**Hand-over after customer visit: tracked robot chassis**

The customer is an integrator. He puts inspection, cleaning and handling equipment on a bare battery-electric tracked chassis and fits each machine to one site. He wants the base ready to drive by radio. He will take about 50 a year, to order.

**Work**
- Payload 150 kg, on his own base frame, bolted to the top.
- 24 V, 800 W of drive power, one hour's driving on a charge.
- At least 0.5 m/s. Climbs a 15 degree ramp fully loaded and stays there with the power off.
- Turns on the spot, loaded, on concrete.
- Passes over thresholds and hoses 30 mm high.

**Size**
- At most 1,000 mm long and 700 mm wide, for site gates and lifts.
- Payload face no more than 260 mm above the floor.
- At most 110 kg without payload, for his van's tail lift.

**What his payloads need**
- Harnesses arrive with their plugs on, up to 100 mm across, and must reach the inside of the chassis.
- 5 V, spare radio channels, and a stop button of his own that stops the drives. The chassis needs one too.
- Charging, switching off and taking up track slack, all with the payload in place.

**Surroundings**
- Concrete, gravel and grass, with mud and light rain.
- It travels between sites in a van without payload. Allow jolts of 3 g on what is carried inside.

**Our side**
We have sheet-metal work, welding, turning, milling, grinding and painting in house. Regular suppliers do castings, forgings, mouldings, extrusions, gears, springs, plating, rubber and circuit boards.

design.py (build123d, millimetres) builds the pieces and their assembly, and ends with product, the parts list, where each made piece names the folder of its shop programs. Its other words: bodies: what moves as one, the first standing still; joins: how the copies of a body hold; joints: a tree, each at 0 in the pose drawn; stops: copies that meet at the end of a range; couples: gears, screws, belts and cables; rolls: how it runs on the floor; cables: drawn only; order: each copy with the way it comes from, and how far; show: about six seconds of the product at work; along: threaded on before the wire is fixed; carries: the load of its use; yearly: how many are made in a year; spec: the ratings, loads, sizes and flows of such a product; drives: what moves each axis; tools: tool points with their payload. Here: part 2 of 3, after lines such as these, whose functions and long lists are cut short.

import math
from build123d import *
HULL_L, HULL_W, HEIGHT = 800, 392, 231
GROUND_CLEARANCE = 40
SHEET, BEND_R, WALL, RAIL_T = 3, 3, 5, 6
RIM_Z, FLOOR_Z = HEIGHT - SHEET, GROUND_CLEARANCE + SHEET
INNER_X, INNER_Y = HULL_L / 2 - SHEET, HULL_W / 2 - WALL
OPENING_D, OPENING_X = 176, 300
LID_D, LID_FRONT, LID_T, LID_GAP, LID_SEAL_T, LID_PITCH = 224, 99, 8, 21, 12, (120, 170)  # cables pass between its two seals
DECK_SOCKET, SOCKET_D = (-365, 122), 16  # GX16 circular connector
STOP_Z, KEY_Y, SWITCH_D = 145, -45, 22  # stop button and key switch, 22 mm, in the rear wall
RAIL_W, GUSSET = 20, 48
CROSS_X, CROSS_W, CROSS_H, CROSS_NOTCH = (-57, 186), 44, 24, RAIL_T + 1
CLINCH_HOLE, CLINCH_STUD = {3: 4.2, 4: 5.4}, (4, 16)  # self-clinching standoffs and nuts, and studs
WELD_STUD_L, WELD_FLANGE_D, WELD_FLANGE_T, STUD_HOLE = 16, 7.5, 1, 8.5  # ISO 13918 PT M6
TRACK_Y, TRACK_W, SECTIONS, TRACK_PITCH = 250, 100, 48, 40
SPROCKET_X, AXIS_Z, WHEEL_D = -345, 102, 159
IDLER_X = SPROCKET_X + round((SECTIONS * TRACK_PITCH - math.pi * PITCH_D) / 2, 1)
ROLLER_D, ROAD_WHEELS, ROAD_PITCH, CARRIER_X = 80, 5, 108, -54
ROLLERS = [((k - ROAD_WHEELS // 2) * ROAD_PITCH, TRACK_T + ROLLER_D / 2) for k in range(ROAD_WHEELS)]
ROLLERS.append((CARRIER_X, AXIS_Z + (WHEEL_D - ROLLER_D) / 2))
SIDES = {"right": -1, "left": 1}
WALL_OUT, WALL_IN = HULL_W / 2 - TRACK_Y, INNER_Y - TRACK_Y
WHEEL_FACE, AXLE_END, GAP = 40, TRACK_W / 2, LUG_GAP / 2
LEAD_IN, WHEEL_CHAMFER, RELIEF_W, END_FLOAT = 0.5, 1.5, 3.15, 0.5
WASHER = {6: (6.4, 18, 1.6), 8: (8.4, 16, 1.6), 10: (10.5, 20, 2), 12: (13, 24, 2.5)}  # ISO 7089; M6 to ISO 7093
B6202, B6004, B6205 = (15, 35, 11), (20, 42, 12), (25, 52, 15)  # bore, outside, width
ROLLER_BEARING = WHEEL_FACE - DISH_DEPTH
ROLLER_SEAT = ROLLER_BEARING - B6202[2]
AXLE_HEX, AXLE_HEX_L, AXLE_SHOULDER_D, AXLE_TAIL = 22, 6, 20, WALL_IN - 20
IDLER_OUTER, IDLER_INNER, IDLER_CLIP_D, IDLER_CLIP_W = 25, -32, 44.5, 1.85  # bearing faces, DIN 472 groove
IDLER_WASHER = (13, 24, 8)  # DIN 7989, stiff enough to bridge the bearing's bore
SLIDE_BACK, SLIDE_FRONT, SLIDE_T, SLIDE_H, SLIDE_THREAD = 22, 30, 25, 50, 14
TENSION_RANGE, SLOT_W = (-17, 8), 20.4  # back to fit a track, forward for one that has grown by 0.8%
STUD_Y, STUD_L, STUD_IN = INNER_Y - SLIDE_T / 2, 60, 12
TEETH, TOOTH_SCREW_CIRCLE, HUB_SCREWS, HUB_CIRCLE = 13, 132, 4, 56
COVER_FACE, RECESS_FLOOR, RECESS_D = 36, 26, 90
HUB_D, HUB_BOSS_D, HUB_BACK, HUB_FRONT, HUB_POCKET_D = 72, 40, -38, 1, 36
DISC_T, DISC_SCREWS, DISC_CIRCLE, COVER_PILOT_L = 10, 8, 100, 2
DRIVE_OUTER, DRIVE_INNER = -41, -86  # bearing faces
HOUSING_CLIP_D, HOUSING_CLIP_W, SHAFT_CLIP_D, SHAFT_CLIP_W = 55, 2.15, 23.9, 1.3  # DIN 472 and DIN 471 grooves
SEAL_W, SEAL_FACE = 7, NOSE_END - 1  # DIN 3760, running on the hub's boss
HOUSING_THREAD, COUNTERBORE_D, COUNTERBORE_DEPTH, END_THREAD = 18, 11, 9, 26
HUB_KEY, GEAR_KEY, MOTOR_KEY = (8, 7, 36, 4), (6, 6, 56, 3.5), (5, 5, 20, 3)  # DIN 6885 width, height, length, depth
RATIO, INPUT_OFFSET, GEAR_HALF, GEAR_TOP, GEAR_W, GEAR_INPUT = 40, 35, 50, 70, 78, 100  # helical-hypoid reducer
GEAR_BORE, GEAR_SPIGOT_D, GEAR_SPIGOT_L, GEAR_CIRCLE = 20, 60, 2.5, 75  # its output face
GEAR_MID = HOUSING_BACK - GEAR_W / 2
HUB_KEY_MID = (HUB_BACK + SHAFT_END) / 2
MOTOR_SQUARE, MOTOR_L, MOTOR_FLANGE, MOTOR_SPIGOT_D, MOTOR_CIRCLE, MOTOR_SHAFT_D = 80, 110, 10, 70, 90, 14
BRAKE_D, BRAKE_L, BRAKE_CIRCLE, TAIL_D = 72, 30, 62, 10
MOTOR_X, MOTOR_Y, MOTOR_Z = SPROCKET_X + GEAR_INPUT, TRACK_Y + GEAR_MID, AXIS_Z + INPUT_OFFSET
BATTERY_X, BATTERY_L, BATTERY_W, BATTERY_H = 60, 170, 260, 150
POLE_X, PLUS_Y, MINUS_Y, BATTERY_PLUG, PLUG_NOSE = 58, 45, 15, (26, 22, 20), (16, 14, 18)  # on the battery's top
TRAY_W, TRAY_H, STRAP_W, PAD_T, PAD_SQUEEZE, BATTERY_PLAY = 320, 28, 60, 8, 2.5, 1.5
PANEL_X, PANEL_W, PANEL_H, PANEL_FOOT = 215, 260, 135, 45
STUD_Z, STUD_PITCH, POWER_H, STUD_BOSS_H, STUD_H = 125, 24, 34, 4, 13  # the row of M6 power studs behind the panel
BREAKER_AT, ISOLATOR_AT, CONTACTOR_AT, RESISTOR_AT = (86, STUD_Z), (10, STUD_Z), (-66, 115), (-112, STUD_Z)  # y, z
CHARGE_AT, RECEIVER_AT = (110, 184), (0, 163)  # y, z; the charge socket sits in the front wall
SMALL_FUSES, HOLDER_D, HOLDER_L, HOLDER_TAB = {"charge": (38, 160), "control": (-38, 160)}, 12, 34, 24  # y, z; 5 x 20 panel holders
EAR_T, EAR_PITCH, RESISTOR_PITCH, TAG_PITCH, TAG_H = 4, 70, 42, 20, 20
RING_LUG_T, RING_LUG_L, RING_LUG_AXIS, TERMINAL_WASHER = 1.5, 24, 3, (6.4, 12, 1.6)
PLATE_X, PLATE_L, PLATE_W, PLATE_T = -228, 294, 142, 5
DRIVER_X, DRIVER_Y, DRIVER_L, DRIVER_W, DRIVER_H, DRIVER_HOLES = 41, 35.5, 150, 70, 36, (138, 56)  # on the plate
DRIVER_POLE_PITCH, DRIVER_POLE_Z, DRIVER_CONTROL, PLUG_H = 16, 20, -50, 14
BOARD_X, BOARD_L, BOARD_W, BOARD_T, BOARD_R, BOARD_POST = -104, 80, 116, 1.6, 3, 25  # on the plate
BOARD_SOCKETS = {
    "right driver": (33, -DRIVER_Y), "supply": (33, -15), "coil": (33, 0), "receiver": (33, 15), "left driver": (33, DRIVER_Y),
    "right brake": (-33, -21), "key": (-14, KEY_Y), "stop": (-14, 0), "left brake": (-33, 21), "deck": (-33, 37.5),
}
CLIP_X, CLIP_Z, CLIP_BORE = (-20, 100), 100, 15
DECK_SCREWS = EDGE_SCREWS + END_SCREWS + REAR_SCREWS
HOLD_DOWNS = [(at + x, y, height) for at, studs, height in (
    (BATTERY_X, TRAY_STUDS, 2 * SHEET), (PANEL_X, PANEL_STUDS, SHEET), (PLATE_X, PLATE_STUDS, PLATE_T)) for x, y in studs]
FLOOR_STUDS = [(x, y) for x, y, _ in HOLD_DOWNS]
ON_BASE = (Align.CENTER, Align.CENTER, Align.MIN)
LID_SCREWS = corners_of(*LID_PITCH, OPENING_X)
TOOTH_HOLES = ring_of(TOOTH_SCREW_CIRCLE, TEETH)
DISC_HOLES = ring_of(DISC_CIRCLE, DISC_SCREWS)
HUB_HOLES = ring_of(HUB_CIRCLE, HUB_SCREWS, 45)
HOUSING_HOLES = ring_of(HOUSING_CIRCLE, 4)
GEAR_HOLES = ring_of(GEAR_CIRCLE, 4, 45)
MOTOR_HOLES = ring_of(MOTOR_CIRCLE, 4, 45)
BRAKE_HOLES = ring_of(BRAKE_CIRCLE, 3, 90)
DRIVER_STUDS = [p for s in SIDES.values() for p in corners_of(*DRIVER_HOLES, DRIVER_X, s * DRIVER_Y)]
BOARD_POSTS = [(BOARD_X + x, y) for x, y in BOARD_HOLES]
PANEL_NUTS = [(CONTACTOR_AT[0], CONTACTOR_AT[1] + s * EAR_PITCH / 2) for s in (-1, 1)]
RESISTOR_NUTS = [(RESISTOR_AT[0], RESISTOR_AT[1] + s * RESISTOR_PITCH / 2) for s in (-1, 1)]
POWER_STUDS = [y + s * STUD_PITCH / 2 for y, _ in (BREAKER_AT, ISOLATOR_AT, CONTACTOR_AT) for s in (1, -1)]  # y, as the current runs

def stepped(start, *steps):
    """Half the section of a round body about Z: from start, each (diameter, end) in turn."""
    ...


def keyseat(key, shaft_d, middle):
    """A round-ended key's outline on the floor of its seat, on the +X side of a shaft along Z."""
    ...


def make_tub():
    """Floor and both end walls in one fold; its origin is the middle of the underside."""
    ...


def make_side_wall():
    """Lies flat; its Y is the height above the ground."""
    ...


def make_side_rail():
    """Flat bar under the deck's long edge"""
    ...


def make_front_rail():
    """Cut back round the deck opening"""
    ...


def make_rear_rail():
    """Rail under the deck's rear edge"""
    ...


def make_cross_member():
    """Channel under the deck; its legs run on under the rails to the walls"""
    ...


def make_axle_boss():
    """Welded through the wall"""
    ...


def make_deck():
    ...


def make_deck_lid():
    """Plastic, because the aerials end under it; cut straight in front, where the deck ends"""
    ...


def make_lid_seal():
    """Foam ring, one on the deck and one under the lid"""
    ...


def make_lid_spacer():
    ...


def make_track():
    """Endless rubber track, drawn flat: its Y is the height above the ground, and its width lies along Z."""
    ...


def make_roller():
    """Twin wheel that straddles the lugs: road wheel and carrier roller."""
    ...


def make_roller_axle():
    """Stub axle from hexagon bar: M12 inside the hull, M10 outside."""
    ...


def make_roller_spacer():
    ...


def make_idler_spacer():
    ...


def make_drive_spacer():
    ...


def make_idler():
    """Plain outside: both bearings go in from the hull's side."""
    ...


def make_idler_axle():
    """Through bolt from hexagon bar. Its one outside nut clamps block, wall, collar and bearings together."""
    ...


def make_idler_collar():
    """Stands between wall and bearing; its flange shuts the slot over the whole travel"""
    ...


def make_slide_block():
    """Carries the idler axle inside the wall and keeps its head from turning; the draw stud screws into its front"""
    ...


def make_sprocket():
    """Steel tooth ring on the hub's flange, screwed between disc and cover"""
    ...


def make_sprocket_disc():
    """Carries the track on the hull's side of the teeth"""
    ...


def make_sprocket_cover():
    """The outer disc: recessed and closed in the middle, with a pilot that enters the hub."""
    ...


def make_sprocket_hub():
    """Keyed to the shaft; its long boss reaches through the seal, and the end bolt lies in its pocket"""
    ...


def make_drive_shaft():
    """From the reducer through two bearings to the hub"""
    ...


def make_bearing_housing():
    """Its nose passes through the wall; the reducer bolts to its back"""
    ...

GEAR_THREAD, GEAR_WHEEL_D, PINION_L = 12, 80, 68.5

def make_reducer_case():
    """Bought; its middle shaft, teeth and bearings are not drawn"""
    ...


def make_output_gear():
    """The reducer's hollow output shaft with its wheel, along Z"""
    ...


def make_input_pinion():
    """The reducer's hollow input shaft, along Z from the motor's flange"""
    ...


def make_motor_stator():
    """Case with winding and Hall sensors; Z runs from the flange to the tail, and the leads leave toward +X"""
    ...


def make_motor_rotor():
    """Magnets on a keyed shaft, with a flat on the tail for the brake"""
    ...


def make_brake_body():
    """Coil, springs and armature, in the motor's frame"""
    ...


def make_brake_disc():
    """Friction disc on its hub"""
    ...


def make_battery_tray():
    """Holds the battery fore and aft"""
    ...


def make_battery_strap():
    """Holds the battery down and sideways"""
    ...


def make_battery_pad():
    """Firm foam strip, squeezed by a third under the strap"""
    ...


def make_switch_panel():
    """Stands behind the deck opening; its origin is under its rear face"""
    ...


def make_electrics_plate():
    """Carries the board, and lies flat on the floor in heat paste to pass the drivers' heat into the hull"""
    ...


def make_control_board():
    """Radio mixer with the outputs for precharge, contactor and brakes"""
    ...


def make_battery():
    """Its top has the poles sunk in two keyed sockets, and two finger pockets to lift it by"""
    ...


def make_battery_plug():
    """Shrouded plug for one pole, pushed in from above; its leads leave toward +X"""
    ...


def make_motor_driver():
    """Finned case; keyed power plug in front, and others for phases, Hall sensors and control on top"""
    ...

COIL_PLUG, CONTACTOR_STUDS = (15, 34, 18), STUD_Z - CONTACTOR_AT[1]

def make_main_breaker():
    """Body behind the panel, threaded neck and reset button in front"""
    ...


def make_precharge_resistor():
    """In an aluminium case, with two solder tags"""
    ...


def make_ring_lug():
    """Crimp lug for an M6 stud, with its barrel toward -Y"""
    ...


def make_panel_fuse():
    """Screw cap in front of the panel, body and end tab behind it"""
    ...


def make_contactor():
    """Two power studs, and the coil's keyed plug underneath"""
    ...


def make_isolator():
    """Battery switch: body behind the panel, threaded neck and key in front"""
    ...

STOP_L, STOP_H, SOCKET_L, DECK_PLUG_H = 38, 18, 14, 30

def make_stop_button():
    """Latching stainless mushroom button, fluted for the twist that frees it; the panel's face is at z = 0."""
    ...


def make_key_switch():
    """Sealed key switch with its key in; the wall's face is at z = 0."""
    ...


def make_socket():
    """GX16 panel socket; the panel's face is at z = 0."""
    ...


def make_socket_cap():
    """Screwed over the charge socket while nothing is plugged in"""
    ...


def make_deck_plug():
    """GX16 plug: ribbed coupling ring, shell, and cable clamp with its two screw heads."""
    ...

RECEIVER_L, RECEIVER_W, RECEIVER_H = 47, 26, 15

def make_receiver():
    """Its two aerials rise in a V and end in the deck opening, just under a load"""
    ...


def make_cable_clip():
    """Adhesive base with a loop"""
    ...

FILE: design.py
# ---------------------------------------------------------------- standard parts


def ring(bore, outside, width):
    """A washer, or one ring of a bearing, standing on z = 0."""
    with BuildPart() as part:
        Cylinder(outside / 2, width, align=ON_BASE)
        Hole(bore / 2)
    return part.part


def bearing(bore, outside, width):
    """Inner and outer ring of a sealed ball bearing, without its balls"""
    race = bore + 0.32 * (outside - bore)
    return ring(bore, race, width), ring(race + 0.6, outside, width)


def socket_screw(d, length, head_d, head_h, key, dome=False):
    """ISO 4762 cap screw, or with dome an ISO 7380 button screw."""
    with BuildPart() as screw:
        with BuildSketch(Plane.XZ):
            with BuildLine():
                shank = Polyline((0, head_h), (0, -length), (d / 2, -length), (d / 2, 0), (head_d / 2, 0), (head_d / 2, head_h * (0.15 if dome else 0.9)))
                top = (0.6 * key if dome else 0.45 * head_d, head_h)
                RadiusArc(shank @ 1, top, -0.6 * head_d) if dome else Line(shank @ 1, top)
                Line(top, shank @ 0)
            make_face()
        revolve()
        with BuildSketch(Plane.XY.offset(head_h)):
            RegularPolygon(key / 2, 6, major_radius=False)
        extrude(amount=-0.55 * head_h, mode=Mode.SUBTRACT)
    return screw.part


def cap_screw(d, length):
    head_d, key = {3: (5.5, 2.5), 4: (7, 3), 6: (10, 5), 8: (13, 6)}[d]
    return socket_screw(d, length, head_d, d, key)


def button_screw(d, length):
    return socket_screw(d, length, *{4: (7.6, 2.2, 2.5), 6: (10.5, 3.3, 4)}[d], dome=True)


def hex_part(flats, height, *rounds, bore=0):
    """A hexagon on z = 0, with round bodies (diameter, from, to) and a bore."""
    with BuildPart() as part:
        with BuildSketch():
            RegularPolygon(flats / 2, 6, major_radius=False)
        extrude(amount=height)
        for d, start, end in rounds:
            revolve(stepped(start, (d, end)))
        if bore:
            Hole(bore / 2)
    return part.part


def lock_nut(d):
    """ISO 10511."""
    flats, height, total = {4: (7, 3.2, 5), 6: (10, 5.2, 7), 10: (16, 8.4, 11.4), 12: (18, 10.8, 14.4)}[d]
    return hex_part(flats, height, (0.9 * flats, height, total), bore=d)


def round_part(start, *steps, bore=0):
    with BuildPart() as part:
        revolve(stepped(start, *steps))
        if bore:
            Hole(bore / 2)
    return part.part


def circlip(bore, outside, thickness):
    with BuildPart() as clip:
        add(ring(bore, outside, thickness))
        Box(outside, 6, thickness, align=(Align.MIN, Align.CENTER, Align.MIN), mode=Mode.SUBTRACT)
    return clip.part


def parallel_key(key, shaft_d, middle):
    """DIN 6885 A, as it lies in its shaft."""
    with BuildPart() as part:
        extrude(keyseat(key, shaft_d, middle), amount=key[1])
    return part.part


def make_shaft_seal():
    """DIN 3760 A, with its lip toward the bearings"""
    with BuildPart() as seal:
        add(ring(HUB_BOSS_D, B6205[1], SEAL_W))
        add(ring(HUB_BOSS_D + 4, B6205[1] - 4, SEAL_W - 2), mode=Mode.SUBTRACT)
    return seal.part


# ---------------------------------------------------------------- places


def on_axle(side, x, z):
    """The frame of an axle: origin in the middle of the track, Z outboard, X forward."""
    return Plane((x, side * TRACK_Y, z), x_dir=(1, 0, 0), z_dir=(0, side, 0)).location


def up(z, x=0, y=0):
    return Pos(x, y, z)


def down(z, x=0, y=0):
    return Pos(x, y, z) * Rot(180, 0, 0)


def on_panel(y, z, way):
    """On the switch panel's front (1) or rear (-1) face, with Z out of it and Y up."""
    return Plane((PANEL_X + SHEET * (way > 0), y, z), x_dir=(0, way, 0), z_dir=(way, 0, 0)).location


if __name__ == "__main__":
    sides = list(SIDES.values())
    rollers = [on_axle(s, x, z) for s in sides for x, z in ROLLERS]
    idlers = [on_axle(s, IDLER_X, AXIS_Z) for s in sides]
    drives = [on_axle(s, SPROCKET_X, AXIS_Z) for s in sides]
    motors = [Plane((MOTOR_X, s * MOTOR_Y, MOTOR_Z), x_dir=(0, -s, 0), z_dir=(1, 0, 0)).location for s in sides]
    studs = [Plane((HULL_L / 2, s * STUD_Y, AXIS_Z), x_dir=(0, 1, 0), z_dir=(1, 0, 0)).location for s in sides]
    plate, battery = Pos(PLATE_X, 0, FLOOR_Z), Pos(BATTERY_X, 0, FLOOR_Z)
    stop, key_switch = [Plane((-HULL_L / 2, y, STOP_Z), x_dir=(0, 1, 0), z_dir=(-1, 0, 0)).location for y in (0, KEY_Y)]
    deck_socket, charge_socket = Pos(*DECK_SOCKET, HEIGHT), Plane((HULL_L / 2, *CHARGE_AT), x_dir=(0, 1, 0), z_dir=(1, 0, 0)).location
    terminals = [on_panel(y, STUD_Z, -1) * up(POWER_H + STUD_BOSS_H) for y in POWER_STUDS]

    side_wall, side_rail, cross_member, axle_boss, track = make_side_wall(), make_side_rail(), make_cross_member(), make_axle_boss(), make_track()
    roller, roller_axle, roller_spacer = make_roller(), make_roller_axle(), make_roller_spacer()
    idler, idler_axle, idler_collar, idler_spacer, slide_block = make_idler(), make_idler_axle(), make_idler_collar(), make_idler_spacer(), make_slide_block()
    sprocket, disc, cover, hub = make_sprocket(), make_sprocket_disc(), make_sprocket_cover(), make_sprocket_hub()
    shaft, housing, drive_spacer, seal = make_drive_shaft(), make_bearing_housing(), make_drive_spacer(), make_shaft_seal()
    reducer_case, output_gear, input_pinion = make_reducer_case(), make_output_gear(), make_input_pinion()
    stator, rotor, brake_body, brake_disc = make_motor_stator(), make_motor_rotor(), make_brake_body(), make_brake_disc()
    driver, socket, clip = make_motor_driver(), make_socket(), make_cable_clip()
    lid_seal, lid_spacer = make_lid_seal(), make_lid_spacer()
    battery_plug, ring_lug, terminal_washer = make_battery_plug(), make_ring_lug(), ring(*TERMINAL_WASHER)
    roller_rings, idler_rings, drive_rings = bearing(*B6202), bearing(*B6004), bearing(*B6205)
    roller_seats = [at * up(z) for at in rollers for z in (-ROLLER_BEARING, ROLLER_SEAT)]
    idler_seats = [at * up(z) for at in idlers for z in (IDLER_INNER, IDLER_OUTER - B6004[2])]
    drive_seats = [at * up(z) for at in drives for z in (DRIVE_INNER, DRIVE_OUTER - B6205[2])]
    washer, nut = {d: ring(*size) for d, size in WASHER.items()}, {d: lock_nut(d) for d in (4, 6, 10, 12)}
    under_nut, idler_washer = {d: size[2] for d, size in WASHER.items()}, ring(*IDLER_WASHER)
    deck_screw, outer_hub_screw, inner_hub_screw = button_screw(6, 10), button_screw(6, 25), button_screw(6, 20)
    tooth_screw, disc_screw, lid_screw = button_screw(4, 30), button_screw(4, 20), button_screw(4, 35)
    wall_screw, reducer_screw, motor_screw, brake_screw = cap_screw(8, 20), cap_screw(6, 35), cap_screw(6, 20), cap_screw(4, 40)
    resistor_screw, ear_screw, board_screw = cap_screw(3, 10), cap_screw(4, 10), cap_screw(3, 8)
    end_washer, end_bolt, draw_stud = ring(10.5, 30, 2.5), hex_part(16, 6.4, (10, -25, 0)), round_part(-STUD_L, (10, 0))
    floor_stud = round_part(0, (WELD_FLANGE_D, WELD_FLANGE_T), (6, WELD_STUD_L))
    driver_stud, board_post = round_part(0, CLINCH_STUD), ring(3, CLINCH_HOLE[3], BOARD_POST)
    clinch_nut = {d: round_part(-0.9, (CLINCH_HOLE[d], 0), body, bore=d) for d, body in ((3, (6.3, 1.5)), (4, (7.9, 2)))}
    switch_nut, socket_nut, fuse_nut = hex_part(27, 4, bore=SWITCH_D), hex_part(19, 3, bore=SOCKET_D), hex_part(14, 3, bore=HOLDER_D)
    panel_fuse, fuse_places = make_panel_fuse(), {name: on_panel(*at, 1) for name, at in SMALL_FUSES.items()}
    idler_clip, housing_clip, shaft_clip = circlip(37, IDLER_CLIP_D, 1.75), circlip(46, HOUSING_CLIP_D, 2), circlip(SHAFT_CLIP_D, 30, 1.2)
    gear_key, hub_key = parallel_key(GEAR_KEY, GEAR_BORE, GEAR_MID), parallel_key(HUB_KEY, B6205[0], HUB_KEY_MID)
    hold_downs = [Pos(x, y, FLOOR_Z + height) for x, y, height in HOLD_DOWNS]

    assembly = Compound(children=[
        Pos(0, 0, GROUND_CLEARANCE) * make_tub(),  # Tub-1
        *[Plane.XZ.offset(y).location * side_wall for y in (INNER_Y, -HULL_W / 2)],  # Side wall
        *[Rot(0, 0, 90 - 90 * s) * Pos(0, INNER_Y - RAIL_W / 2, RIM_Z - RAIL_T) * side_rail for s in sides],  # Side rail
        Pos(0, 0, RIM_Z - RAIL_T) * make_front_rail(),  # Front rail-1
        Pos(0, 0, RIM_Z - RAIL_T) * make_rear_rail(),  # Rear rail-1
        *[Pos(x, 0, RIM_Z) * cross_member for x in CROSS_X],  # Cross member
        *[at * axle_boss for at in rollers],  # Axle boss
        *[Pos(x, y, FLOOR_Z) * floor_stud for x, y in FLOOR_STUDS],  # Floor stud
        Pos(0, 0, RIM_Z) * make_deck(),  # Deck-1
        *[Pos(x, y, HEIGHT) * deck_screw for x, y in DECK_SCREWS],  # Deck screw
        Pos(OPENING_X, 0, HEIGHT + LID_GAP) * make_deck_lid(),  # Deck lid-1
        *[Pos(OPENING_X, 0, z) * lid_seal for z in (HEIGHT, HEIGHT + LID_GAP - LID_SEAL_T)],  # Lid seal
        *[Pos(x, y, HEIGHT) * lid_spacer for x, y in LID_SCREWS],  # Lid spacer
        *[down(RIM_Z, x, y) * clinch_nut[4] for x, y in LID_SCREWS],  # Lid clinch nut
        *[Pos(x, y, HEIGHT + LID_GAP + LID_T) * lid_screw for x, y in LID_SCREWS],  # Lid screw
        *[Plane.XZ.offset(-s * TRACK_Y).location * track for s in sides],  # Track
        *[at * roller for at in rollers],  # Roller
        *[at * roller_axle for at in rollers],  # Roller axle
        *[at * up(-ROLLER_SEAT) * roller_spacer for at in rollers],  # Roller spacer
        *[at * roller_rings[0] for at in roller_seats],  # Roller bearing inner
        *[at * roller_rings[1] for at in roller_seats],  # Roller bearing outer
        *[at * up(ROLLER_BEARING) * washer[10] for at in rollers],  # Roller washer
        *[at * up(ROLLER_BEARING + under_nut[10]) * nut[10] for at in rollers],  # Roller nut
        *[at * down(WALL_IN) * washer[12] for at in rollers],  # Axle washer
        *[at * down(WALL_IN - under_nut[12]) * nut[12] for at in rollers],  # Axle nut
        *[at * idler for at in idlers],  # Idler
        *[at * Rot(0, 0, 30) * idler_axle for at in idlers],  # Idler axle
        *[at * idler_collar for at in idlers],  # Idler collar
        *[at * up(IDLER_INNER + B6004[2]) * idler_spacer for at in idlers],  # Idler spacer
        *[at * idler_rings[0] for at in idler_seats],  # Idler bearing inner
        *[at * idler_rings[1] for at in idler_seats],  # Idler bearing outer
        *[at * down(IDLER_INNER) * idler_clip for at in idlers],  # Idler circlip
        *[at * up(IDLER_OUTER) * idler_washer for at in idlers],  # Idler washer
        *[at * up(IDLER_OUTER + IDLER_WASHER[2]) * nut[12] for at in idlers],  # Idler nut
        *[at * up(WALL_IN - SLIDE_T / 2) * slide_block for at in idlers],  # Slide block
        *[at * up(IDLER_X + SLIDE_FRONT - STUD_IN + STUD_L - HULL_L / 2) * draw_stud for at in studs],  # Draw stud
        *[at * washer[10] for at in studs],  # Tension washer
        *[at * up(under_nut[10]) * nut[10] for at in studs],  # Tension nut
        *[at * sprocket for at in drives],  # Sprocket
        *[at * up(-GAP - DISC_T) * disc for at in drives],  # Sprocket disc
        *[at * cover for at in drives],  # Sprocket cover
        *[at * up(COVER_FACE, *p) * tooth_screw for at in drives for p in TOOTH_HOLES],  # Tooth screw
        *[at * down(-GAP - DISC_T, *p) * disc_screw for at in drives for p in DISC_HOLES],  # Disc screw
        *[at * hub for at in drives],  # Sprocket hub
        *[at * up(RECESS_FLOOR, *p) * outer_hub_screw for at in drives for p in HUB_HOLES],  # Outer hub screw
        *[at * down(-GAP - DISC_T, *p) * inner_hub_screw for at in drives for p in HUB_HOLES],  # Inner hub screw
        *[at * up(HUB_FRONT) * end_washer for at in drives],  # End washer
        *[at * up(HUB_FRONT + 2.5) * end_bolt for at in drives],  # End bolt
        *[at * shaft for at in drives],  # Drive shaft
        *[at * hub_key for at in drives],  # Hub key
        *[at * gear_key for at in drives],  # Gear key
        *[at * housing for at in drives],  # Bearing housing
        *[at * drive_rings[0] for at in drive_seats],  # Drive bearing inner
        *[at * drive_rings[1] for at in drive_seats],  # Drive bearing outer
        *[at * up(DRIVE_INNER + B6205[2]) * drive_spacer for at in drives],  # Drive spacer
        *[at * down(DRIVE_INNER) * shaft_clip for at in drives],  # Shaft circlip
        *[at * up(DRIVE_OUTER) * housing_clip for at in drives],  # Housing circlip
        *[at * up(SEAL_FACE - SEAL_W) * seal for at in drives],  # Shaft seal
        *[at * up(WALL_OUT, *p) * washer[8] for at in drives for p in HOUSING_HOLES],  # Housing washer
        *[at * up(WALL_OUT + under_nut[8], *p) * wall_screw for at in drives for p in HOUSING_HOLES],  # Housing screw
        *[Pos(SPROCKET_X, s * MOTOR_Y, AXIS_Z) * reducer_case for s in sides],  # Reducer case
        *[at * up(GEAR_MID) * output_gear for at in drives],  # Output gear
        *[at * input_pinion for at in motors],  # Input pinion
        *[at * up(WALL_IN - COUNTERBORE_DEPTH, *p) * reducer_screw for at in drives for p in GEAR_HOLES],  # Reducer screw
        *[at * stator for at in motors],  # Motor stator
        *[at * rotor for at in motors],  # Motor rotor
        *[at * up(MOTOR_FLANGE, *p) * motor_screw for at in motors for p in MOTOR_HOLES],  # Motor screw
        *[at * brake_body for at in motors],  # Brake body
        *[at * brake_disc for at in motors],  # Brake disc
        *[at * up(MOTOR_L + BRAKE_L, *p) * brake_screw for at in motors for p in BRAKE_HOLES],  # Brake screw
        battery * make_battery_tray(),  # Battery tray-1
        battery * up(SHEET) * make_battery(),  # Battery-1
        battery * up(SHEET + BATTERY_H, POLE_X, PLUS_Y) * battery_plug,  # Plus plug-1
        battery * up(SHEET + BATTERY_H, POLE_X, MINUS_Y) * battery_plug,  # Minus plug-1
        battery * up(SHEET + BATTERY_H - PAD_SQUEEZE) * make_battery_pad(),  # Battery pad-1
        battery * up(SHEET) * make_battery_strap(),  # Battery strap-1
        *[at * washer[6] for at in hold_downs],  # Floor washer
        *[at * up(under_nut[6]) * nut[6] for at in hold_downs],  # Floor nut
        Pos(PANEL_X, 0, FLOOR_Z) * make_switch_panel(),  # Switch panel-1
        *[on_panel(y, z, 1) * clinch_nut[4] for y, z in PANEL_NUTS],  # Panel clinch nut
        *[on_panel(y, z, -1) * up(EAR_T) * ear_screw for y, z in PANEL_NUTS],  # Panel screw
        *[on_panel(y, z, 1) * clinch_nut[3] for y, z in RESISTOR_NUTS],  # Resistor clinch nut
        *[on_panel(y, z, -1) * up(EAR_T) * resistor_screw for y, z in RESISTOR_NUTS],  # Resistor screw
        on_panel(*RESISTOR_AT, -1) * make_precharge_resistor(),  # Precharge resistor-1
        on_panel(*BREAKER_AT, -1) * make_main_breaker(),  # Main breaker-1
        on_panel(*BREAKER_AT, 1) * fuse_nut,  # Breaker nut-1
        fuse_places["charge"] * panel_fuse,  # Charge fuse-1
        fuse_places["control"] * panel_fuse,  # Control fuse-1
        *[at * down(-SHEET) * fuse_nut for at in fuse_places.values()],  # Fuse nut
        on_panel(*CONTACTOR_AT, -1) * make_contactor(),  # Contactor-1
        on_panel(*ISOLATOR_AT, -1) * make_isolator(),  # Isolator-1
        *[at * ring_lug for at in terminals],  # Ring lug
        *[at * up(RING_LUG_T) * terminal_washer for at in terminals],  # Terminal washer
        *[at * up(RING_LUG_T + TERMINAL_WASHER[2]) * nut[6] for at in terminals],  # Terminal nut
        stop * make_stop_button(),  # Stop button-1
        key_switch * make_key_switch(),  # Key switch-1
        *[at * switch_nut for at in (on_panel(*ISOLATOR_AT, 1), stop * down(-SHEET), key_switch * down(-SHEET))],  # Switch nut
        charge_socket * socket,  # Charge socket-1
        charge_socket * make_socket_cap(),  # Charge cap-1
        deck_socket * socket,  # Deck socket-1
        *[at * down(-SHEET) * socket_nut for at in (charge_socket, deck_socket)],  # Socket nut
        deck_socket * make_deck_plug(),  # Deck plug-1
        on_panel(*RECEIVER_AT, 1) * make_receiver(),  # Receiver-1
        plate * make_electrics_plate(),  # Electrics plate-1
        *[plate * up(0, *p) * driver_stud for p in DRIVER_STUDS],  # Driver stud
        *[plate * up(PLATE_T, DRIVER_X, s * DRIVER_Y) * driver for s in sides],  # Motor driver
        *[plate * up(PLATE_T + EAR_T, *p) * nut[4] for p in DRIVER_STUDS],  # Driver nut
        *[plate * up(0, *p) * board_post for p in BOARD_POSTS],  # Board standoff
        plate * up(BOARD_POST, BOARD_X) * make_control_board(),  # Control board-1
        *[plate * up(BOARD_POST + BOARD_T, *p) * board_screw for p in BOARD_POSTS],  # Board screw
        *[Plane((x, s * INNER_Y, CLIP_Z), x_dir=(1, 0, 0), z_dir=(0, -s, 0)).location * clip for s in sides for x in CLIP_X],  # Cable clip
    ])


# ---------------------------------------------------------------- product


def copies(name, count, lot=0):
    """The names of count copies; lot picks the first such set, the second, and so on."""
    return [f"{name}-{lot * count + k + 1}" for k in range(count)]


def made(folder, material, finish, *threads):
    return {"folder": folder, "material": material, "finish": finish, **({"threads": list(threads)} if threads else {})}


def bought(name, finish, grams, material, *threads, **more):
    return {"bought": name, "finish": finish, "grams": grams, "material": material, **({"threads": list(threads)} if threads else {}), **more}


def standard(name, finish="zinc steel"):
    return {"bought": name, "finish": finish}


def thread(male, d, pitch, start, end):
    return {"male": male, "d": d, "pitch": pitch, "from": list(start), "to": list(end)}


def put(names, way=None, travel=60):
    names = [names] if isinstance(names, str) else names
    return {"put": names, "from": list(way), "travel": travel} if way else {"put": names}


def stud_threads(y=0):
    foot = POWER_H + STUD_BOSS_H
    return [thread(True, 6, 1, (s * STUD_PITCH / 2, y, foot + STUD_H), (s * STUD_PITCH / 2, y, foot)) for s in (-1, 1)]


def rings_of(name, number):
    return [f"{name} bearing inner-{number}", f"{name} bearing outer-{number}"]


def lead(d, colour, *corners, r=None):
    """A cable on the hull, straight between the corners and rounded at each."""
    points, r = [Vector(c) for c in corners], r or 3.6 * d
    ways = [(b - a).normalized() for a, b in zip(points, points[1:])]
    through = [(points[0], ways[0])]
    for corner, before, after in zip(points[1:], ways, ways[1:]):
        reach = r * math.tan(math.radians(before.get_angle(after)) / 2)
        through += [(corner - before * reach, before), (corner + after * reach, after)]
    through.append((points[-1], ways[-1]))
    return {"d": d, "finish": f"{colour} plastic", "through": [["hull", [round(v, 2) for v in p], [round(v, 3) for v in w]] for p, w in through]}


STEEL, BLACK, ZINC, STAINLESS = "mild steel S235", "#1b1b1d paint", "zinc steel", "stainless steel"
REDUCER = "right-angle helical-hypoid gearbox reducer, two stages, 40:1, rated 90 N m, 92% efficient, hollow output 20, 80 mm motor flange"
MOTOR = "brushless DC motor 80 mm, 24 V 400 W, 3000 rpm, 1.27 N m, with Hall sensors"
BRAKE = "spring-applied brake 24 V 11 W, 2 N m"
# N m at the sprocket, after the reducer's 92%; the drivers' current limit sets the peak, and the brake holds 87.
# Laden, a slope of 15 degrees takes 36, and a turn on the spot 41 at a friction of 0.6 and 57 at 0.9.
MOTOR_RPM, RATED_TORQUE, PEAK_TORQUE = 3000, 46, 85
UP, DOWN, FORWARD, BACK = (0, 0, 1), (0, 0, -1), (1, 0, 0), (-1, 0, 0)
PER_SIDE, DRAW_PITCH = len(ROLLERS), 1.5
NUT_OUT, NUT_IN = (round(-end / DRAW_PITCH * 360) for end in TENSION_RANGE)

pieces = {
    "Tub": made("tub", STEEL, BLACK),
    "Side wall": made("side_wall", "structural steel S355", BLACK),
    "Side rail": made("side_rail", STEEL, BLACK),
    "Front rail": made("front_rail", STEEL, BLACK),
    "Rear rail": made("rear_rail", STEEL, BLACK),
    "Cross member": made("cross_member", STEEL, BLACK),
    "Axle boss": made("axle_boss", STEEL, BLACK),
    "Deck": made("deck", STEEL, BLACK),
    "Deck lid": made("deck_lid", "polycarbonate (PC)", "#232323 plastic"),
    "Lid seal": made("lid_seal", "foam", "black rubber"),
    "Lid spacer": made("lid_spacer", STEEL, ZINC),
    "Roller": made("roller", "acetal (POM)", "#232323 plastic"),
    "Roller axle": made("roller_axle", "steel C45", ZINC, thread(True, 10, 1.5, (0, 0, AXLE_END), (0, 0, ROLLER_BEARING - END_FLOAT + RELIEF_W)),
                        thread(True, 12, 1.75, (0, 0, AXLE_TAIL), (0, 0, WALL_IN + END_FLOAT - RELIEF_W))),
    "Roller spacer": made("roller_spacer", STEEL, "blackened steel"),
    "Idler": made("idler", "acetal (POM)", "#232323 plastic"),
    "Idler axle": made("idler_axle", "steel C45", ZINC, thread(True, 12, 1.75, (0, 0, AXLE_END), (0, 0, IDLER_OUTER - END_FLOAT + RELIEF_W))),
    "Idler collar": made("idler_collar", STEEL, BLACK),
    "Idler spacer": made("idler_spacer", STEEL, "blackened steel"),
    "Slide block": made("slide_block", STEEL, "blackened steel"),
    "Sprocket": made("sprocket", "structural steel S355", BLACK),
    "Sprocket disc": made("sprocket_disc", "aluminium 6061-T6", BLACK),
    "Sprocket cover": made("sprocket_cover", "aluminium 6061-T6", BLACK),
    "Sprocket hub": made("sprocket_hub", "steel C45", "blackened steel"),
    "Drive shaft": made("drive_shaft", "alloy steel 42CrMo4", "steel"),
    "Drive spacer": made("drive_spacer", STEEL, "blackened steel"),
    "Bearing housing": made("bearing_housing", "steel C45", "blackened steel"),
    "Battery tray": made("battery_tray", STEEL, BLACK),
    "Battery strap": made("battery_strap", STEEL, BLACK),
    "Battery pad": made("battery_pad", "foam", "black rubber"),
    "Switch panel": made("switch_panel", STEEL, BLACK),
    "Electrics plate": made("electrics_plate", "aluminium 5052-H32", "aluminium"),
    "Control board": made("control_board", "FR4", "green plastic"),
    "Track": bought("endless rubber track 100 x 40 x 48, steel cords 3.35 under its inner face, fabric-faced centre drive lugs", "#303032 rubber", 3500, "rubber NR"),
    "Reducer case": bought(REDUCER, "aluminium", 2800, "aluminium A380",
                           *[thread(False, 6, 1, (x, s * GEAR_W / 2, z), (x, s * (GEAR_W / 2 - GEAR_THREAD), z)) for s in (-1, 1) for x, z in GEAR_HOLES],
                           *[thread(False, 6, 1, (GEAR_INPUT, y, INPUT_OFFSET + z), (GEAR_INPUT - GEAR_THREAD, y, INPUT_OFFSET + z)) for y, z in MOTOR_HOLES]),
    "Output gear": bought(REDUCER, "steel", 930, "case-hardening steel 16MnCr5"),
    "Input pinion": bought(REDUCER, "steel", 170, "case-hardening steel 16MnCr5"),
    "Motor stator": bought(MOTOR, "black paint", 2100, "steel", *[thread(False, 4, 0.7, (x, y, MOTOR_L), (x, y, MOTOR_L - GEAR_THREAD)) for x, y in BRAKE_HOLES]),
    "Motor rotor": bought(MOTOR, "steel", 800, "steel"),
    "Brake body": bought(BRAKE, ZINC, 550, "steel"),
    "Brake disc": bought(BRAKE, "steel", 50, "steel"),
    "Shaft seal": bought("radial shaft seal DIN 3760 A 40 x 52 x 7", "black rubber", 11, "rubber NBR"),
    "Idler circlip": bought("circlip DIN 472 42 x 1.75", "blackened steel", 6, "spring steel", flexible=True),
    "Housing circlip": bought("circlip DIN 472 52 x 2", "blackened steel", 10, "spring steel", flexible=True),
    "Shaft circlip": bought("circlip DIN 471 25 x 1.2", "blackened steel", 2, "spring steel", flexible=True),
    "Hub key": bought("parallel key DIN 6885 A 8 x 7 x 36", "steel", 15, "steel C45"),
    "Gear key": bought("parallel key DIN 6885 A 6 x 6 x 56", "steel", 15, "steel C45"),
    "Floor stud": bought("weld stud ISO 13918 PT M6 x 16", "copper", 4, "steel", thread(True, 6, 1, (0, 0, WELD_STUD_L), (0, 0, WELD_FLANGE_T))),
    "Floor washer": bought("large washer ISO 7093 M6", ZINC, 3, "steel"),
    "Idler washer": bought("thick washer DIN 7989 M12, 24 x 8", ZINC, 20, "steel"),
    "End washer": bought("large washer ISO 7093 M10", ZINC, 12, "steel"),
    "Battery": bought("LiFePO4 battery 25.6 V 40 Ah with BMS protection and thermistor, 80 A, keyed sockets", "#202226 plastic", 9000, "ABS"),
    **{f"{pole} plug": bought(f"touch-safe storage connector plug, 100 A, keyed for {pole.lower()}", f"{colour} plastic", 25, "PA6")
       for pole, colour in (("Plus", "red"), ("Minus", "black"))},
    "Motor driver": bought("brushless motor driver 24 V 30 A, 60 A peak", "black paint", 450, "aluminium"),
    "Main breaker": bought("thermal circuit breaker (resettable main fuse) 60 A 48 V DC, push to reset", "black plastic", 70, "PA6",
                           thread(True, HOLDER_D, 1, (0, 0, -12), (0, 0, 0)), *stud_threads()),
    "Precharge resistor": bought("wirewound resistor in aluminium case, 10 ohm, rated for 25 W", "gold", 16, "aluminium"),
    "Ring lug": bought("crimp ring lug DIN 46234 6-16", "tin", 5, "copper"),
    **{name: bought(f"panel fuse holder 5 x 20 with {amps} A slow ceramic fuse", "black plastic", 6, "PA6", thread(True, HOLDER_D, 1, (0, 0, 0), (0, 0, -12)))
       for name, amps in (("Charge fuse", 6.3), ("Control fuse", 4))},
    **{name: bought("panel nut M12 x 1", "nickel", 1.4, "brass", thread(False, HOLDER_D, 1, (0, 0, 0), (0, 0, 3))) for name in ("Fuse nut", "Breaker nut")},
    "Contactor": bought("DC contactor 100 A, coil 24 V 4 W", "black plastic", 250, "PA6", *stud_threads(CONTACTOR_STUDS)),
    "Isolator": bought("battery isolator switch 100 A 32 V", "black plastic", 110, "PA6", thread(True, SWITCH_D, 1, (0, 0, -12), (0, 0, 0)), *stud_threads()),
    "Stop button": bought("latching emergency stop switch 22 mm, normally closed, 5 A", STAINLESS, 70, "stainless steel 304", thread(True, SWITCH_D, 1, (0, 0, 0), (0, 0, -20))),
    "Key switch": bought("sealed key switch 22 mm, IP65, one contact, 5 A", STAINLESS, 60, "stainless steel 304", thread(True, SWITCH_D, 1, (0, 0, 0), (0, 0, -20))),
    "Switch nut": bought("panel nut M22 x 1", "nickel", 8, "brass", thread(False, SWITCH_D, 1, (0, 0, 0), (0, 0, 4))),
    "Charge socket": bought("sealed M16 charging socket, IP67, 2 sunk female contacts, 7 A", "nickel", 10, "zinc", thread(True, SOCKET_D, 1, (0, 0, 0), (0, 0, -10)), thread(True, SOCKET_D, 1, (0, 0, 7), (0, 0, 1.5))),
    "Charge cap": bought("sealing cap for the M16 charging socket", "nickel", 6, "zinc", thread(False, SOCKET_D, 1, (0, 0, 2), (0, 0, 7))),
    "Deck socket": bought("GX16 panel socket, 7 pins, 4 A", "nickel", 10, "zinc", thread(True, SOCKET_D, 1, (0, 0, 0), (0, 0, -10)), thread(True, SOCKET_D, 1, (0, 0, 7), (0, 0, 1.5))),
    "Socket nut": bought("panel nut M16 x 1", "nickel", 3, "brass", thread(False, SOCKET_D, 1, (0, 0, 0), (0, 0, 3))),
    "Deck plug": bought("GX16 cable plug, 7 pins, 4 A", "nickel", 16, "zinc", thread(False, SOCKET_D, 1, (0, 0, 2), (0, 0, 7))),
    "Receiver": bought("2.4 GHz radio receiver, 6 channels, 5 V 0.2 W", "black plastic", 15, "ABS"),
    "Cable clip": bought("self-adhesive cable clip 15 mm", "black plastic", 2, "PA6"),
    **{f"{name} bearing {part}": standard(f"BEARING {number}", "steel" if part == "inner" else "blackened steel")
       for name, number in (("Roller", 6202), ("Idler", 6004), ("Drive", 6205)) for part in ("inner", "outer")},
    **{name: standard(size, STAINLESS) for name, size in {
        "Deck screw": "ISO7380 M6x10", "Tooth screw": "ISO7380 M4x30", "Disc screw": "ISO7380 M4x20",
        "Lid screw": "ISO7380 M4x35", "Outer hub screw": "ISO7380 M6x25", "Inner hub screw": "ISO7380 M6x20"}.items()},

    **{name: standard(size) for name, size in {
        "Floor nut": "ISO7040 M6", "Terminal washer": "ISO7089 M6", "Terminal nut": "ISO7040 M6",
        "Roller washer": "ISO7089 M10", "Roller nut": "ISO7040 M10", "Axle washer": "ISO7089 M12", "Axle nut": "ISO7040 M12",
        "Idler nut": "ISO7040 M12",
        "Tension washer": "ISO7089 M10", "Tension nut": "ISO7040 M10", "End bolt": "ISO4017 M10x25",
        "Housing washer": "ISO7089 M8", "Housing screw": "ISO4762 M8x20", "Reducer screw": "ISO4762 M6x35",
        "Motor screw": "ISO4762 M6x20", "Brake screw": "ISO4762 M4x40", "Panel clinch nut": "CLINCH M4", "Lid clinch nut": "CLINCH M4", "Panel screw": "ISO4762 M4x10",
        "Resistor clinch nut": "CLINCH M3", "Resistor screw": "ISO4762 M3x10", "Driver stud": "STUD M{}x{}".format(*CLINCH_STUD), "Driver nut": "ISO10511 M4",
        "Board standoff": f"STANDOFF M3x{BOARD_POST}", "Board screw": "ISO4762 M3x8"}.items()},
    "Draw stud": standard(f"ROD M10x{STUD_L}", "blackened steel"),
}

bodies, joints, stops, couples, drive_list = {"hull": []}, [], [], [], []
joins = [
    # The hull is MIG welded, its corners from outside, and its floor studs are shot on.
    *[[wall, other, "weld"] for wall in copies("Side wall", 2) for other in ("Tub-1", "Front rail-1", "Rear rail-1", *copies("Cross member", 2))],
    *[["Tub-1", rail, "weld"] for rail in ("Front rail-1", "Rear rail-1")],
    *[[rail, wall, "weld"] for rail, wall in zip(copies("Side rail", 2), copies("Side wall", 2))],
    *[[boss, f"Side wall-{k + 1}", "weld"] for k in range(2) for boss in copies("Axle boss", PER_SIDE, k)],
    *[["Tub-1", stud, "weld"] for stud in copies("Floor stud", len(FLOOR_STUDS))],
    # Standoffs, studs and nuts are self-clinching: the sheet flows into their undercut
    *[[name, "Switch panel-1", "press"] for name in copies("Panel clinch nut", 2) + copies("Resistor clinch nut", 2)],
    *[[name, "Electrics plate-1", "press"] for name in copies("Driver stud", len(DRIVER_STUDS)) + copies("Board standoff", len(BOARD_POSTS))],
    *[[name, "Deck-1", "press"] for name in copies("Lid clinch nut", len(LID_SCREWS))],
    *[[plug, "Battery-1", "press"] for plug in ("Plus plug-1", "Minus plug-1")],
    # Clips, pad, lid seals and receiver stick by adhesive tape
    *[[clip, f"Side wall-{k + 1}", "glue"] for k in range(2) for clip in copies("Cable clip", len(CLIP_X), k)],
    ["Battery pad-1", "Battery strap-1", "glue"],
    ["Receiver-1", "Switch panel-1", "glue"],
    ["Lid seal-1", "Deck-1", "glue"],
    ["Lid seal-2", "Deck lid-1", "glue"],
]
# Axle nuts are tightened to 20 N m (M10) and 40 N m (M12), which the thread undercuts bear.
# Every screw in the sprockets, housings, drives and deck goes in with medium thread locker.
# The lid's screws have a dry locking patch instead, as the liquid can crack polycarbonate.
order = [
    put("Tub-1"), put("Side wall-1", (0, -1, 0)), put("Side wall-2", (0, 1, 0)),
    put(copies("Axle boss", PER_SIDE, 0), (0, -1, 0)), put(copies("Axle boss", PER_SIDE, 1), (0, 1, 0)),
    put(copies("Cross member", 2), UP), put(["Front rail-1", "Rear rail-1"], UP), put(copies("Side rail", 2), UP),
    put(copies("Floor stud", len(FLOOR_STUDS)), UP, 200),
]
for k, s in enumerate(SIDES.values()):
    order.append(put(copies("Roller axle", PER_SIDE, k), (0, s, 0)))
    for *road, carrier in (copies("Axle washer", PER_SIDE, k), copies("Axle nut", PER_SIDE, k)):
        order += [{"put": names, "path": [[0, -s * 60, 0], [aside, 0, 0], [0, 0, 200]]} for names, aside in ((road, 12), ([carrier], 40))]

for k, (side, s) in enumerate(SIDES.items()):
    n, OUT, IN = k + 1, (0, s, 0), (0, -s, 0)
    inner, outer, y = 2 * n - 1, 2 * n, s * TRACK_Y

    def one(*names):
        return [f"{name}-{n}" for name in names]

    def hinge(name, on, at, axis=(0, 1, 0)):
        return {"name": f"{side} {name}", "type": "hinge", "on": on, "moves": f"{side} {name}", "at": list(at), "axis": list(axis)}

    def on_track(name, wheel):
        return {"follows": f"{side} {name}", "drive": f"{side} drive", "between": [wheel, f"Sprocket-{n}"], "belt": f"Track-{n}"}

    # Drive: motor, reducer, shaft and sprocket
    bodies[f"{side} drive"] = [
        *one("Sprocket", "Sprocket disc", "Sprocket cover", "Sprocket hub", "End washer", "End bolt", "Drive shaft", "Hub key", "Gear key"),
        *one("Drive spacer", "Shaft circlip", "Output gear"), *copies("Tooth screw", TEETH, k), *copies("Disc screw", DISC_SCREWS, k),
        *copies("Outer hub screw", HUB_SCREWS, k), *copies("Inner hub screw", HUB_SCREWS, k), *copies("Drive bearing inner", 2, k)]
    bodies[f"{side} rotor"] = one("Motor rotor", "Input pinion", "Brake disc")
    joints += [hinge("drive", "hull", (SPROCKET_X, y, AXIS_Z)), hinge("rotor", "hull", (MOTOR_X, s * MOTOR_Y, MOTOR_Z), FORWARD)]
    couples.append({"follows": f"{side} rotor", "drive": f"{side} drive", "ratio": RATIO, "between": one("Input pinion", "Output gear"), "unit": True})
    drive_list.append({"joint": f"{side} drive", "by": one("Motor stator", "Motor rotor"), "rated": RATED_TORQUE, "peak": PEAK_TORQUE, "speed": MOTOR_RPM * 6 / RATIO, "brake": True})
    joins += [[f"Drive bearing inner-{b}", f"Drive shaft-{n}", "press"] for b in (inner, outer)]
    joins += [one("Shaft seal", "Bearing housing") + ["press"]]  # drawn as fitted, without its rubber's oversize
    order += [
        {"group": f"{side} shaft", "steps": [
            put(one("Drive shaft")), put(rings_of("Drive", outer), IN, 140), put(one("Drive spacer"), IN, 130),
            put(rings_of("Drive", inner), IN, 110), put(one("Shaft circlip"), IN, 100), put(one("Gear key", "Hub key"), FORWARD, 20)]},
        {"group": f"{side} drive unit", "steps": [
            put(one("Bearing housing")), put(f"@{side} shaft", OUT, 150), put(one("Housing circlip"), OUT), put(one("Shaft seal"), OUT),
            put(one("Reducer case", "Output gear", "Input pinion"), IN, 90), put(copies("Reducer screw", 4, k), OUT, 90),
            put(one("Motor stator", "Motor rotor"), FORWARD), put(copies("Motor screw", 4, k), FORWARD, 130),
            put(one("Brake body", "Brake disc"), FORWARD), put(copies("Brake screw", 3, k), FORWARD)]},
        {"put": [f"@{side} drive unit"], "path": [[0, -s * 110, 0], [0, 0, 12], [20, 0, 0], [0, 0, 190]]},
        put(copies("Housing washer", 4, k), OUT), put(copies("Housing screw", 4, k), OUT, 80),
        {"group": f"{side} sprocket", "steps": [
            put(one("Sprocket hub")), put(one("Sprocket disc"), IN), put(copies("Inner hub screw", HUB_SCREWS, k), IN),
            put(one("Sprocket"), OUT), put(copies("Disc screw", DISC_SCREWS, k), IN)]},
        put(f"@{side} sprocket", OUT), put(one("End washer"), OUT), put(one("End bolt"), OUT),
    ]

    # Road wheels and carrier roller
    for j, (x, z) in enumerate(ROLLERS):
        name, r = f"road wheel {j + 1}" if j < ROAD_WHEELS else "carrier roller", k * PER_SIDE + j + 1
        bodies[f"{side} {name}"] = [f"Roller-{r}", *copies("Roller bearing outer", 2, r - 1)]
        joints.append(hinge(name, "hull", (x, y, z)))
        couples.append(on_track(name, f"Roller-{r}"))
        joins += [[b, f"Roller-{r}", "press"] for b in copies("Roller bearing outer", 2, r - 1)]
        order += [
            {"group": f"{side} {name}", "steps": [
                put(f"Roller-{r}"), put(rings_of("Roller", 2 * r - 1), IN, 30), put(f"Roller spacer-{r}", OUT, 70), put(rings_of("Roller", 2 * r), OUT, 30)]},
            put(f"@{side} {name}", OUT, 100)]
    order += [put(copies("Roller washer", PER_SIDE, k), OUT, 30), put(copies("Roller nut", PER_SIDE, k), OUT, 30)]

    # Idler on its tension slide, all set from outside. With the idler nut slackened, the tension nut draws the slide forward 1.5 a turn
    bodies[f"{side} tension"] = [
        *one("Idler axle", "Idler collar", "Idler spacer", "Idler washer", "Idler nut", "Slide block", "Draw stud"), *copies("Idler bearing inner", 2, k)]
    bodies[f"{side} tension nut"] = one("Tension nut")
    bodies[f"{side} idler"] = [*one("Idler", "Idler circlip"), *copies("Idler bearing outer", 2, k)]
    joints += [
        {"name": f"{side} tension", "type": "slide", "on": "hull", "moves": f"{side} tension", "at": [IDLER_X, s * STUD_Y, AXIS_Z], "axis": [1, 0, 0],
         "range": list(TENSION_RANGE), "holds_by": one("Slide block", "Side wall"), "after": {f"{side} tension nut": NUT_OUT}},
        {**hinge("tension nut", f"{side} tension", (HULL_L / 2, s * STUD_Y, AXIS_Z), FORWARD), "type": "screw", "pitch": DRAW_PITCH, "range": [NUT_IN, NUT_OUT],
         "holds_by": one("Tension nut", "Draw stud"), "after": {f"{side} tension": TENSION_RANGE[1]}},
        hinge("idler", f"{side} tension", (IDLER_X, y, AXIS_Z))]
    stops += [{"joint": f"{side} tension", "at": end, "between": one("Idler axle", "Side wall")} for end in TENSION_RANGE]
    stops.append({"joint": f"{side} tension nut", "at": NUT_IN, "between": one("Tension nut", "Tension washer")})
    couples.append(on_track("idler", f"Idler-{n}"))
    joins.append(one("Draw stud", "Slide block") + ["glue"])  # screwed in 12 deep with strong thread locker
    joins += [[b, f"Idler-{n}", "press"] for b in copies("Idler bearing outer", 2, k)]
    order += [
        {"group": f"{side} slide", "steps": [put(one("Slide block")), put(one("Draw stud"), FORWARD, 30)]},
        {"put": [f"@{side} slide"], "path": [[-50, 0, 0], [0, -s * 90, 0], [-25, 0, 0], [0, 0, 160]]},
        {"put": one("Idler axle"), "path": [[0, -s * 165, 0], [0, 0, 160]]}, put(one("Idler collar"), OUT, 110),
        put(one("Tension washer"), FORWARD), put(one("Tension nut"), FORWARD),
        {"group": f"{side} idler", "steps": [
            put(one("Idler")), put(rings_of("Idler", outer), IN, 80), put(one("Idler spacer"), IN, 70), put(rings_of("Idler", inner), IN, 30), put(one("Idler circlip"), IN, 20)]},
        # The slack track and the idler in its loop slide on together, over the open teeth and sagging past the rollers
        put(f"@{side} idler", OUT, 100), {"put": one("Track"), "in_place": "wound"},
        put(one("Idler washer"), OUT, 30), put(one("Idler nut"), OUT, 30),
        put(one("Sprocket cover"), OUT), put(copies("Outer hub screw", HUB_SCREWS, k) + copies("Tooth screw", TEETH, k), OUT),
        put(copies("Cable clip", len(CLIP_X), k), IN, 30),
    ]

order += [
    {"group": "electrics", "steps": [
        put("Electrics plate-1"), put(copies("Driver stud", len(DRIVER_STUDS)) + copies("Board standoff", len(BOARD_POSTS)), DOWN, 30),
        put(copies("Motor driver", 2), UP), put(copies("Driver nut", len(DRIVER_STUDS)), UP), put("Control board-1", UP), put(copies("Board screw", len(BOARD_POSTS)), UP)]},
    put("@electrics", UP, 200), put("Stop button-1", BACK), put("Switch nut-2", FORWARD, 45),
    put("Key switch-1", BACK), put("Switch nut-3", FORWARD, 45),
    put("Charge socket-1", FORWARD), put("Socket nut-1", BACK), put("Charge cap-1", FORWARD),
    # The panel is wired on the bench; in the hull only plugs are left to push in, the battery's last.
    {"group": "switches", "steps": [
        put("Switch panel-1"), put(copies("Panel clinch nut", 2) + copies("Resistor clinch nut", 2), FORWARD, 20),
        put(["Main breaker-1", "Isolator-1", "Contactor-1", "Precharge resistor-1"], BACK), put(copies("Panel screw", 2) + copies("Resistor screw", 2), BACK),
        put(["Breaker nut-1", "Switch nut-1", "Charge fuse-1", "Control fuse-1", "Receiver-1"], FORWARD),
        put(copies("Fuse nut", 2), BACK), *[put(copies(name, len(POWER_STUDS)), BACK) for name in ("Ring lug", "Terminal washer", "Terminal nut")]]},
    {"put": ["@switches"], "path": [[0, 0, WELD_STUD_L + 2], [50, 0, 0], [0, 0, 180]]},
    put("Battery tray-1", UP, 200), put("Battery-1", UP, 200),
    {"group": "strap", "steps": [put("Battery strap-1"), put("Battery pad-1", DOWN, 160)]}, put("@strap", UP, 200),
    put(copies("Floor washer", len(FLOOR_STUDS)), UP, 200), put(copies("Floor nut", len(FLOOR_STUDS)), UP, 200), put(["Plus plug-1", "Minus plug-1"], UP),
    {"group": "deck", "steps": [
        put("Deck-1"), put(copies("Lid clinch nut", len(LID_SCREWS)), DOWN, 20), put("Deck socket-1", UP, 30), put("Socket nut-2", DOWN, 30), put("Lid seal-1", UP, 30)]},
    put("@deck", UP), put(copies("Deck screw", len(DECK_SCREWS)), UP, 30), put("Deck plug-1", UP, 30),
    {"group": "lid", "steps": [put("Deck lid-1"), put("Lid seal-2", DOWN, 30)]},
    put(copies("Lid spacer", len(LID_SCREWS)), UP), put("@lid", UP), put(copies("Lid screw", len(LID_SCREWS)), UP),
]

# Supply rails
#   25.6 V, 60 A   battery -> plugs -> breaker -> isolator -> contactor -> both drivers, in 10 mm2 and then 6 mm2 (18 A each, 33 A at peak)
#   25.6 V, 3 A    isolator -> 4 A panel fuse -> control board -> key switch -> board's own 3 A fuse -> stop button -> link in the deck plug -> contactor coil,
#                  both brakes and precharge, each switched by the board
#   25.6 V, 2.5 A  board -> 10 ohm precharge resistor -> the contactor's output, for 0.2 s before the contactor closes
#   5 V, 1 A       control board's converter -> controller, receiver and deck socket
#   29.2 V, 5 A    charge socket -> 6.3 A panel fuse -> breaker's battery side -> battery, whether breaker, isolator and key are on or off
# Each motor: phase cable (3 x 4 mm2) and Hall cable to its driver; each driver: control cable to the board; each brake: lead to the board.
# The stop loop cuts the drives twice, by the contactor and by a gate in the drivers' enable line, and lets the brakes fall in.
# The board reads the drivers' supply through the precharge lead, and won't start on a welded contactor.
# A second stop button on the payload takes the place of the link in the deck plug.
# The controller's firmware is loaded through the board's header, and is no part of this design.
# The thin leads' lugs, the studs' boots, the small keyed plugs and the cable ties are not drawn
PLUG_X, POLE_Z = BATTERY_X + POLE_X + BATTERY_PLUG[0] / 2, FLOOR_Z + SHEET + BATTERY_H + BATTERY_PLUG[2] / 2
STUD_X, BARREL_Z, NUT_TOP = PANEL_X - POWER_H - STUD_BOSS_H - RING_LUG_AXIS, STUD_Z - RING_LUG_L, STUD_Z + 5
DROP_X, LOOP_Z = PLUG_X + 26, BARREL_Z - 26
BREAKER_IN, BREAKER_OUT, ISOLATOR_IN, ISOLATOR_OUT, CONTACTOR_IN, CONTACTOR_OUT = POWER_STUDS
(CONTACTOR_Y, CONTACTOR_Z), (RESISTOR_Y, RESISTOR_Z) = CONTACTOR_AT, RESISTOR_AT
(CHARGE_Y, CHARGE_Z), (CHARGE_FUSE_Y, CHARGE_FUSE_Z), (CONTROL_Y, CONTROL_Z) = CHARGE_AT, *SMALL_FUSES.values()
SOCKET_X, END_TAB_X, SIDE_TAB_X = HULL_L / 2 - SOCKET_L, PANEL_X + SHEET - HOLDER_L, PANEL_X + SHEET - HOLDER_TAB
DRIVER_AT, DRIVER_Z, BOARD_TOP = PLATE_X + DRIVER_X, FLOOR_Z + PLATE_T, FLOOR_Z + BOARD_POST + BOARD_T
TERMINAL_X, TERMINAL_Z, PLUG_Z = DRIVER_AT + DRIVER_L / 2 - 3, DRIVER_Z + DRIVER_POLE_Z, DRIVER_Z + DRIVER_H + PLUG_H
LANE, LANE_Y, LOW_Z, OVER_Z, TOP_Z = 3.5, INNER_Y - CLIP_BORE / 2 - 3, 60, 125, 188  # the ways along the walls, the floor and the middle
CROSS_OVER_X, DECK_LEAD_END, SLEEVE_END = -62, (220, 192, HEIGHT + 3), (240, 177, HEIGHT + 3)


def to_board(socket, z, aside=0):
    """The corner above one of the board's sockets, and the socket."""
    x, y = BOARD_SOCKETS[socket]
    return (PLATE_X + BOARD_X + x, y + aside, z), (PLATE_X + BOARD_X + x, y + aside, BOARD_TOP)


def along_left(socket, x, outer, upper, place, aside=0):
    """From x along the left wall, across behind the battery, and down the middle to the board."""
    y, z, back = LANE_Y + outer * LANE, CLIP_Z + upper * LANE, CROSS_OVER_X - place * 2 * LANE
    return (x, y, z), (back, y, z), (back, BOARD_SOCKETS[socket][1] + aside, OVER_Z), *to_board(socket, OVER_Z, aside)


def to_lug(y, aside=0):
    """The corner under a power stud's lug, and the mouth of its barrel."""
    return (STUD_X + aside, y, LOOP_Z), (STUD_X + aside, y, BARREL_Z)


cables = [
    lead(7, "red", (PLUG_X, PLUS_Y, POLE_Z), (DROP_X, PLUS_Y, POLE_Z), (DROP_X, PLUS_Y, LOOP_Z), *to_lug(BREAKER_IN)),
    *[lead(7, "red", *to_lug(start)[::-1], *to_lug(end)) for start, end in ((BREAKER_OUT, ISOLATOR_IN), (ISOLATOR_OUT, CONTACTOR_IN))],
    # The charge leads pass over the switch panel, beside the deck opening
    lead(2.5, "red", (SOCKET_X, CHARGE_Y - 2, CHARGE_Z), (SIDE_TAB_X, CHARGE_Y - 2, CHARGE_Z), (SIDE_TAB_X, CHARGE_Y - 2, CHARGE_FUSE_Z),
         (SIDE_TAB_X, CHARGE_FUSE_Y + 5, CHARGE_FUSE_Z)),
    lead(2.5, "red", (END_TAB_X, CHARGE_FUSE_Y, CHARGE_FUSE_Z), (STUD_X, CHARGE_FUSE_Y, CHARGE_FUSE_Z), (STUD_X, BREAKER_IN, CHARGE_FUSE_Z), (STUD_X, BREAKER_IN, NUT_TOP)),
    lead(2.5, "black", (SOCKET_X, CHARGE_Y + 2, CHARGE_Z), (END_TAB_X, CHARGE_Y + 2, CHARGE_Z), (END_TAB_X, MINUS_Y - 8, CHARGE_Z),
         (DROP_X - 6, MINUS_Y - 8, CHARGE_Z), (DROP_X - 6, MINUS_Y - 8, POLE_Z), (PLUG_X, MINUS_Y - 8, POLE_Z)),
    lead(2.5, "red", (STUD_X, ISOLATOR_OUT, NUT_TOP), (STUD_X, ISOLATOR_OUT, CONTROL_Z), (STUD_X, CONTROL_Y, CONTROL_Z), (END_TAB_X, CONTROL_Y, CONTROL_Z)),
    lead(2.5, "red", (SIDE_TAB_X, CONTROL_Y, CONTROL_Z + 5), (SIDE_TAB_X, CONTROL_Y, TOP_Z), (SIDE_TAB_X, LANE_Y - LANE, TOP_Z), *along_left("supply", SIDE_TAB_X, -1, 1, 0, -2)),
    lead(2.5, "orange", (tag_x := PANEL_X - TAG_H, RESISTOR_Y, tag_z := RESISTOR_Z + TAG_PITCH / 2), (STUD_X, RESISTOR_Y, tag_z), (STUD_X, CONTACTOR_OUT - 5, STUD_Z + 2)),
    lead(2.5, "orange", (tag_x, RESISTOR_Y, tag_z - TAG_PITCH), (END_TAB_X, RESISTOR_Y, tag_z - TAG_PITCH), (END_TAB_X, RESISTOR_Y, LOW_Z),
         (END_TAB_X, PANEL_W / 2, LOW_Z), *along_left("coil", END_TAB_X, -1, -1, 1, -2.5)),
    lead(2.5, "black", (TERMINAL_X - 4, -DRIVER_Y + DRIVER_POLE_PITCH / 2, TERMINAL_Z + 8), (TERMINAL_X - 4, -DRIVER_Y + DRIVER_POLE_PITCH / 2, OVER_Z - 10),
         (TERMINAL_X - 30, BOARD_SOCKETS["supply"][1] + 2, OVER_Z - 10), *to_board("supply", OVER_Z - 10, 2)),
    lead(4, "grey", (coil_x := PANEL_X - COIL_PLUG[2], coil_y := CONTACTOR_Y + COIL_PLUG[0], CONTACTOR_Z - COIL_PLUG[1]), (coil_x, coil_y, LOW_Z),
         (coil_x, PANEL_W / 2, LOW_Z), *along_left("coil", coil_x, 1, -1, 2, 1.5)),
    lead(3, "grey", (radio_x := PANEL_X + SHEET + 4, RECEIVER_AT[0], RECEIVER_AT[1] + RECEIVER_W / 2), (radio_x, RECEIVER_AT[0], TOP_Z), (radio_x, LANE_Y + LANE, TOP_Z),
         *along_left("receiver", radio_x, 1, 1, 3)),
    lead(4, "yellow", (STOP_L - HULL_L / 2, 0, STOP_Z), *to_board("stop", STOP_Z)),
    lead(4, "red", (STOP_L - HULL_L / 2, KEY_Y, STOP_Z), *to_board("key", STOP_Z)),
    lead(5, "grey", (*DECK_SOCKET, HEIGHT - SOCKET_L), (*DECK_SOCKET, TOP_Z), *to_board("deck", TOP_Z)),
    # The loose lead on the deck brings out 5 V, the receiver's signal line, two spare channels and its screen. Under a payload
    # that covers the opening, the receiver is plugged in here and rides outside.
    lead(5, "#8c8c94", (*DECK_SOCKET, HEIGHT + DECK_PLUG_H), (*DECK_SOCKET, 295), (-270, 178, 292), (-80, 232, 246), (70, 245, 234), (180, 222, 234), DECK_LEAD_END, r=30),
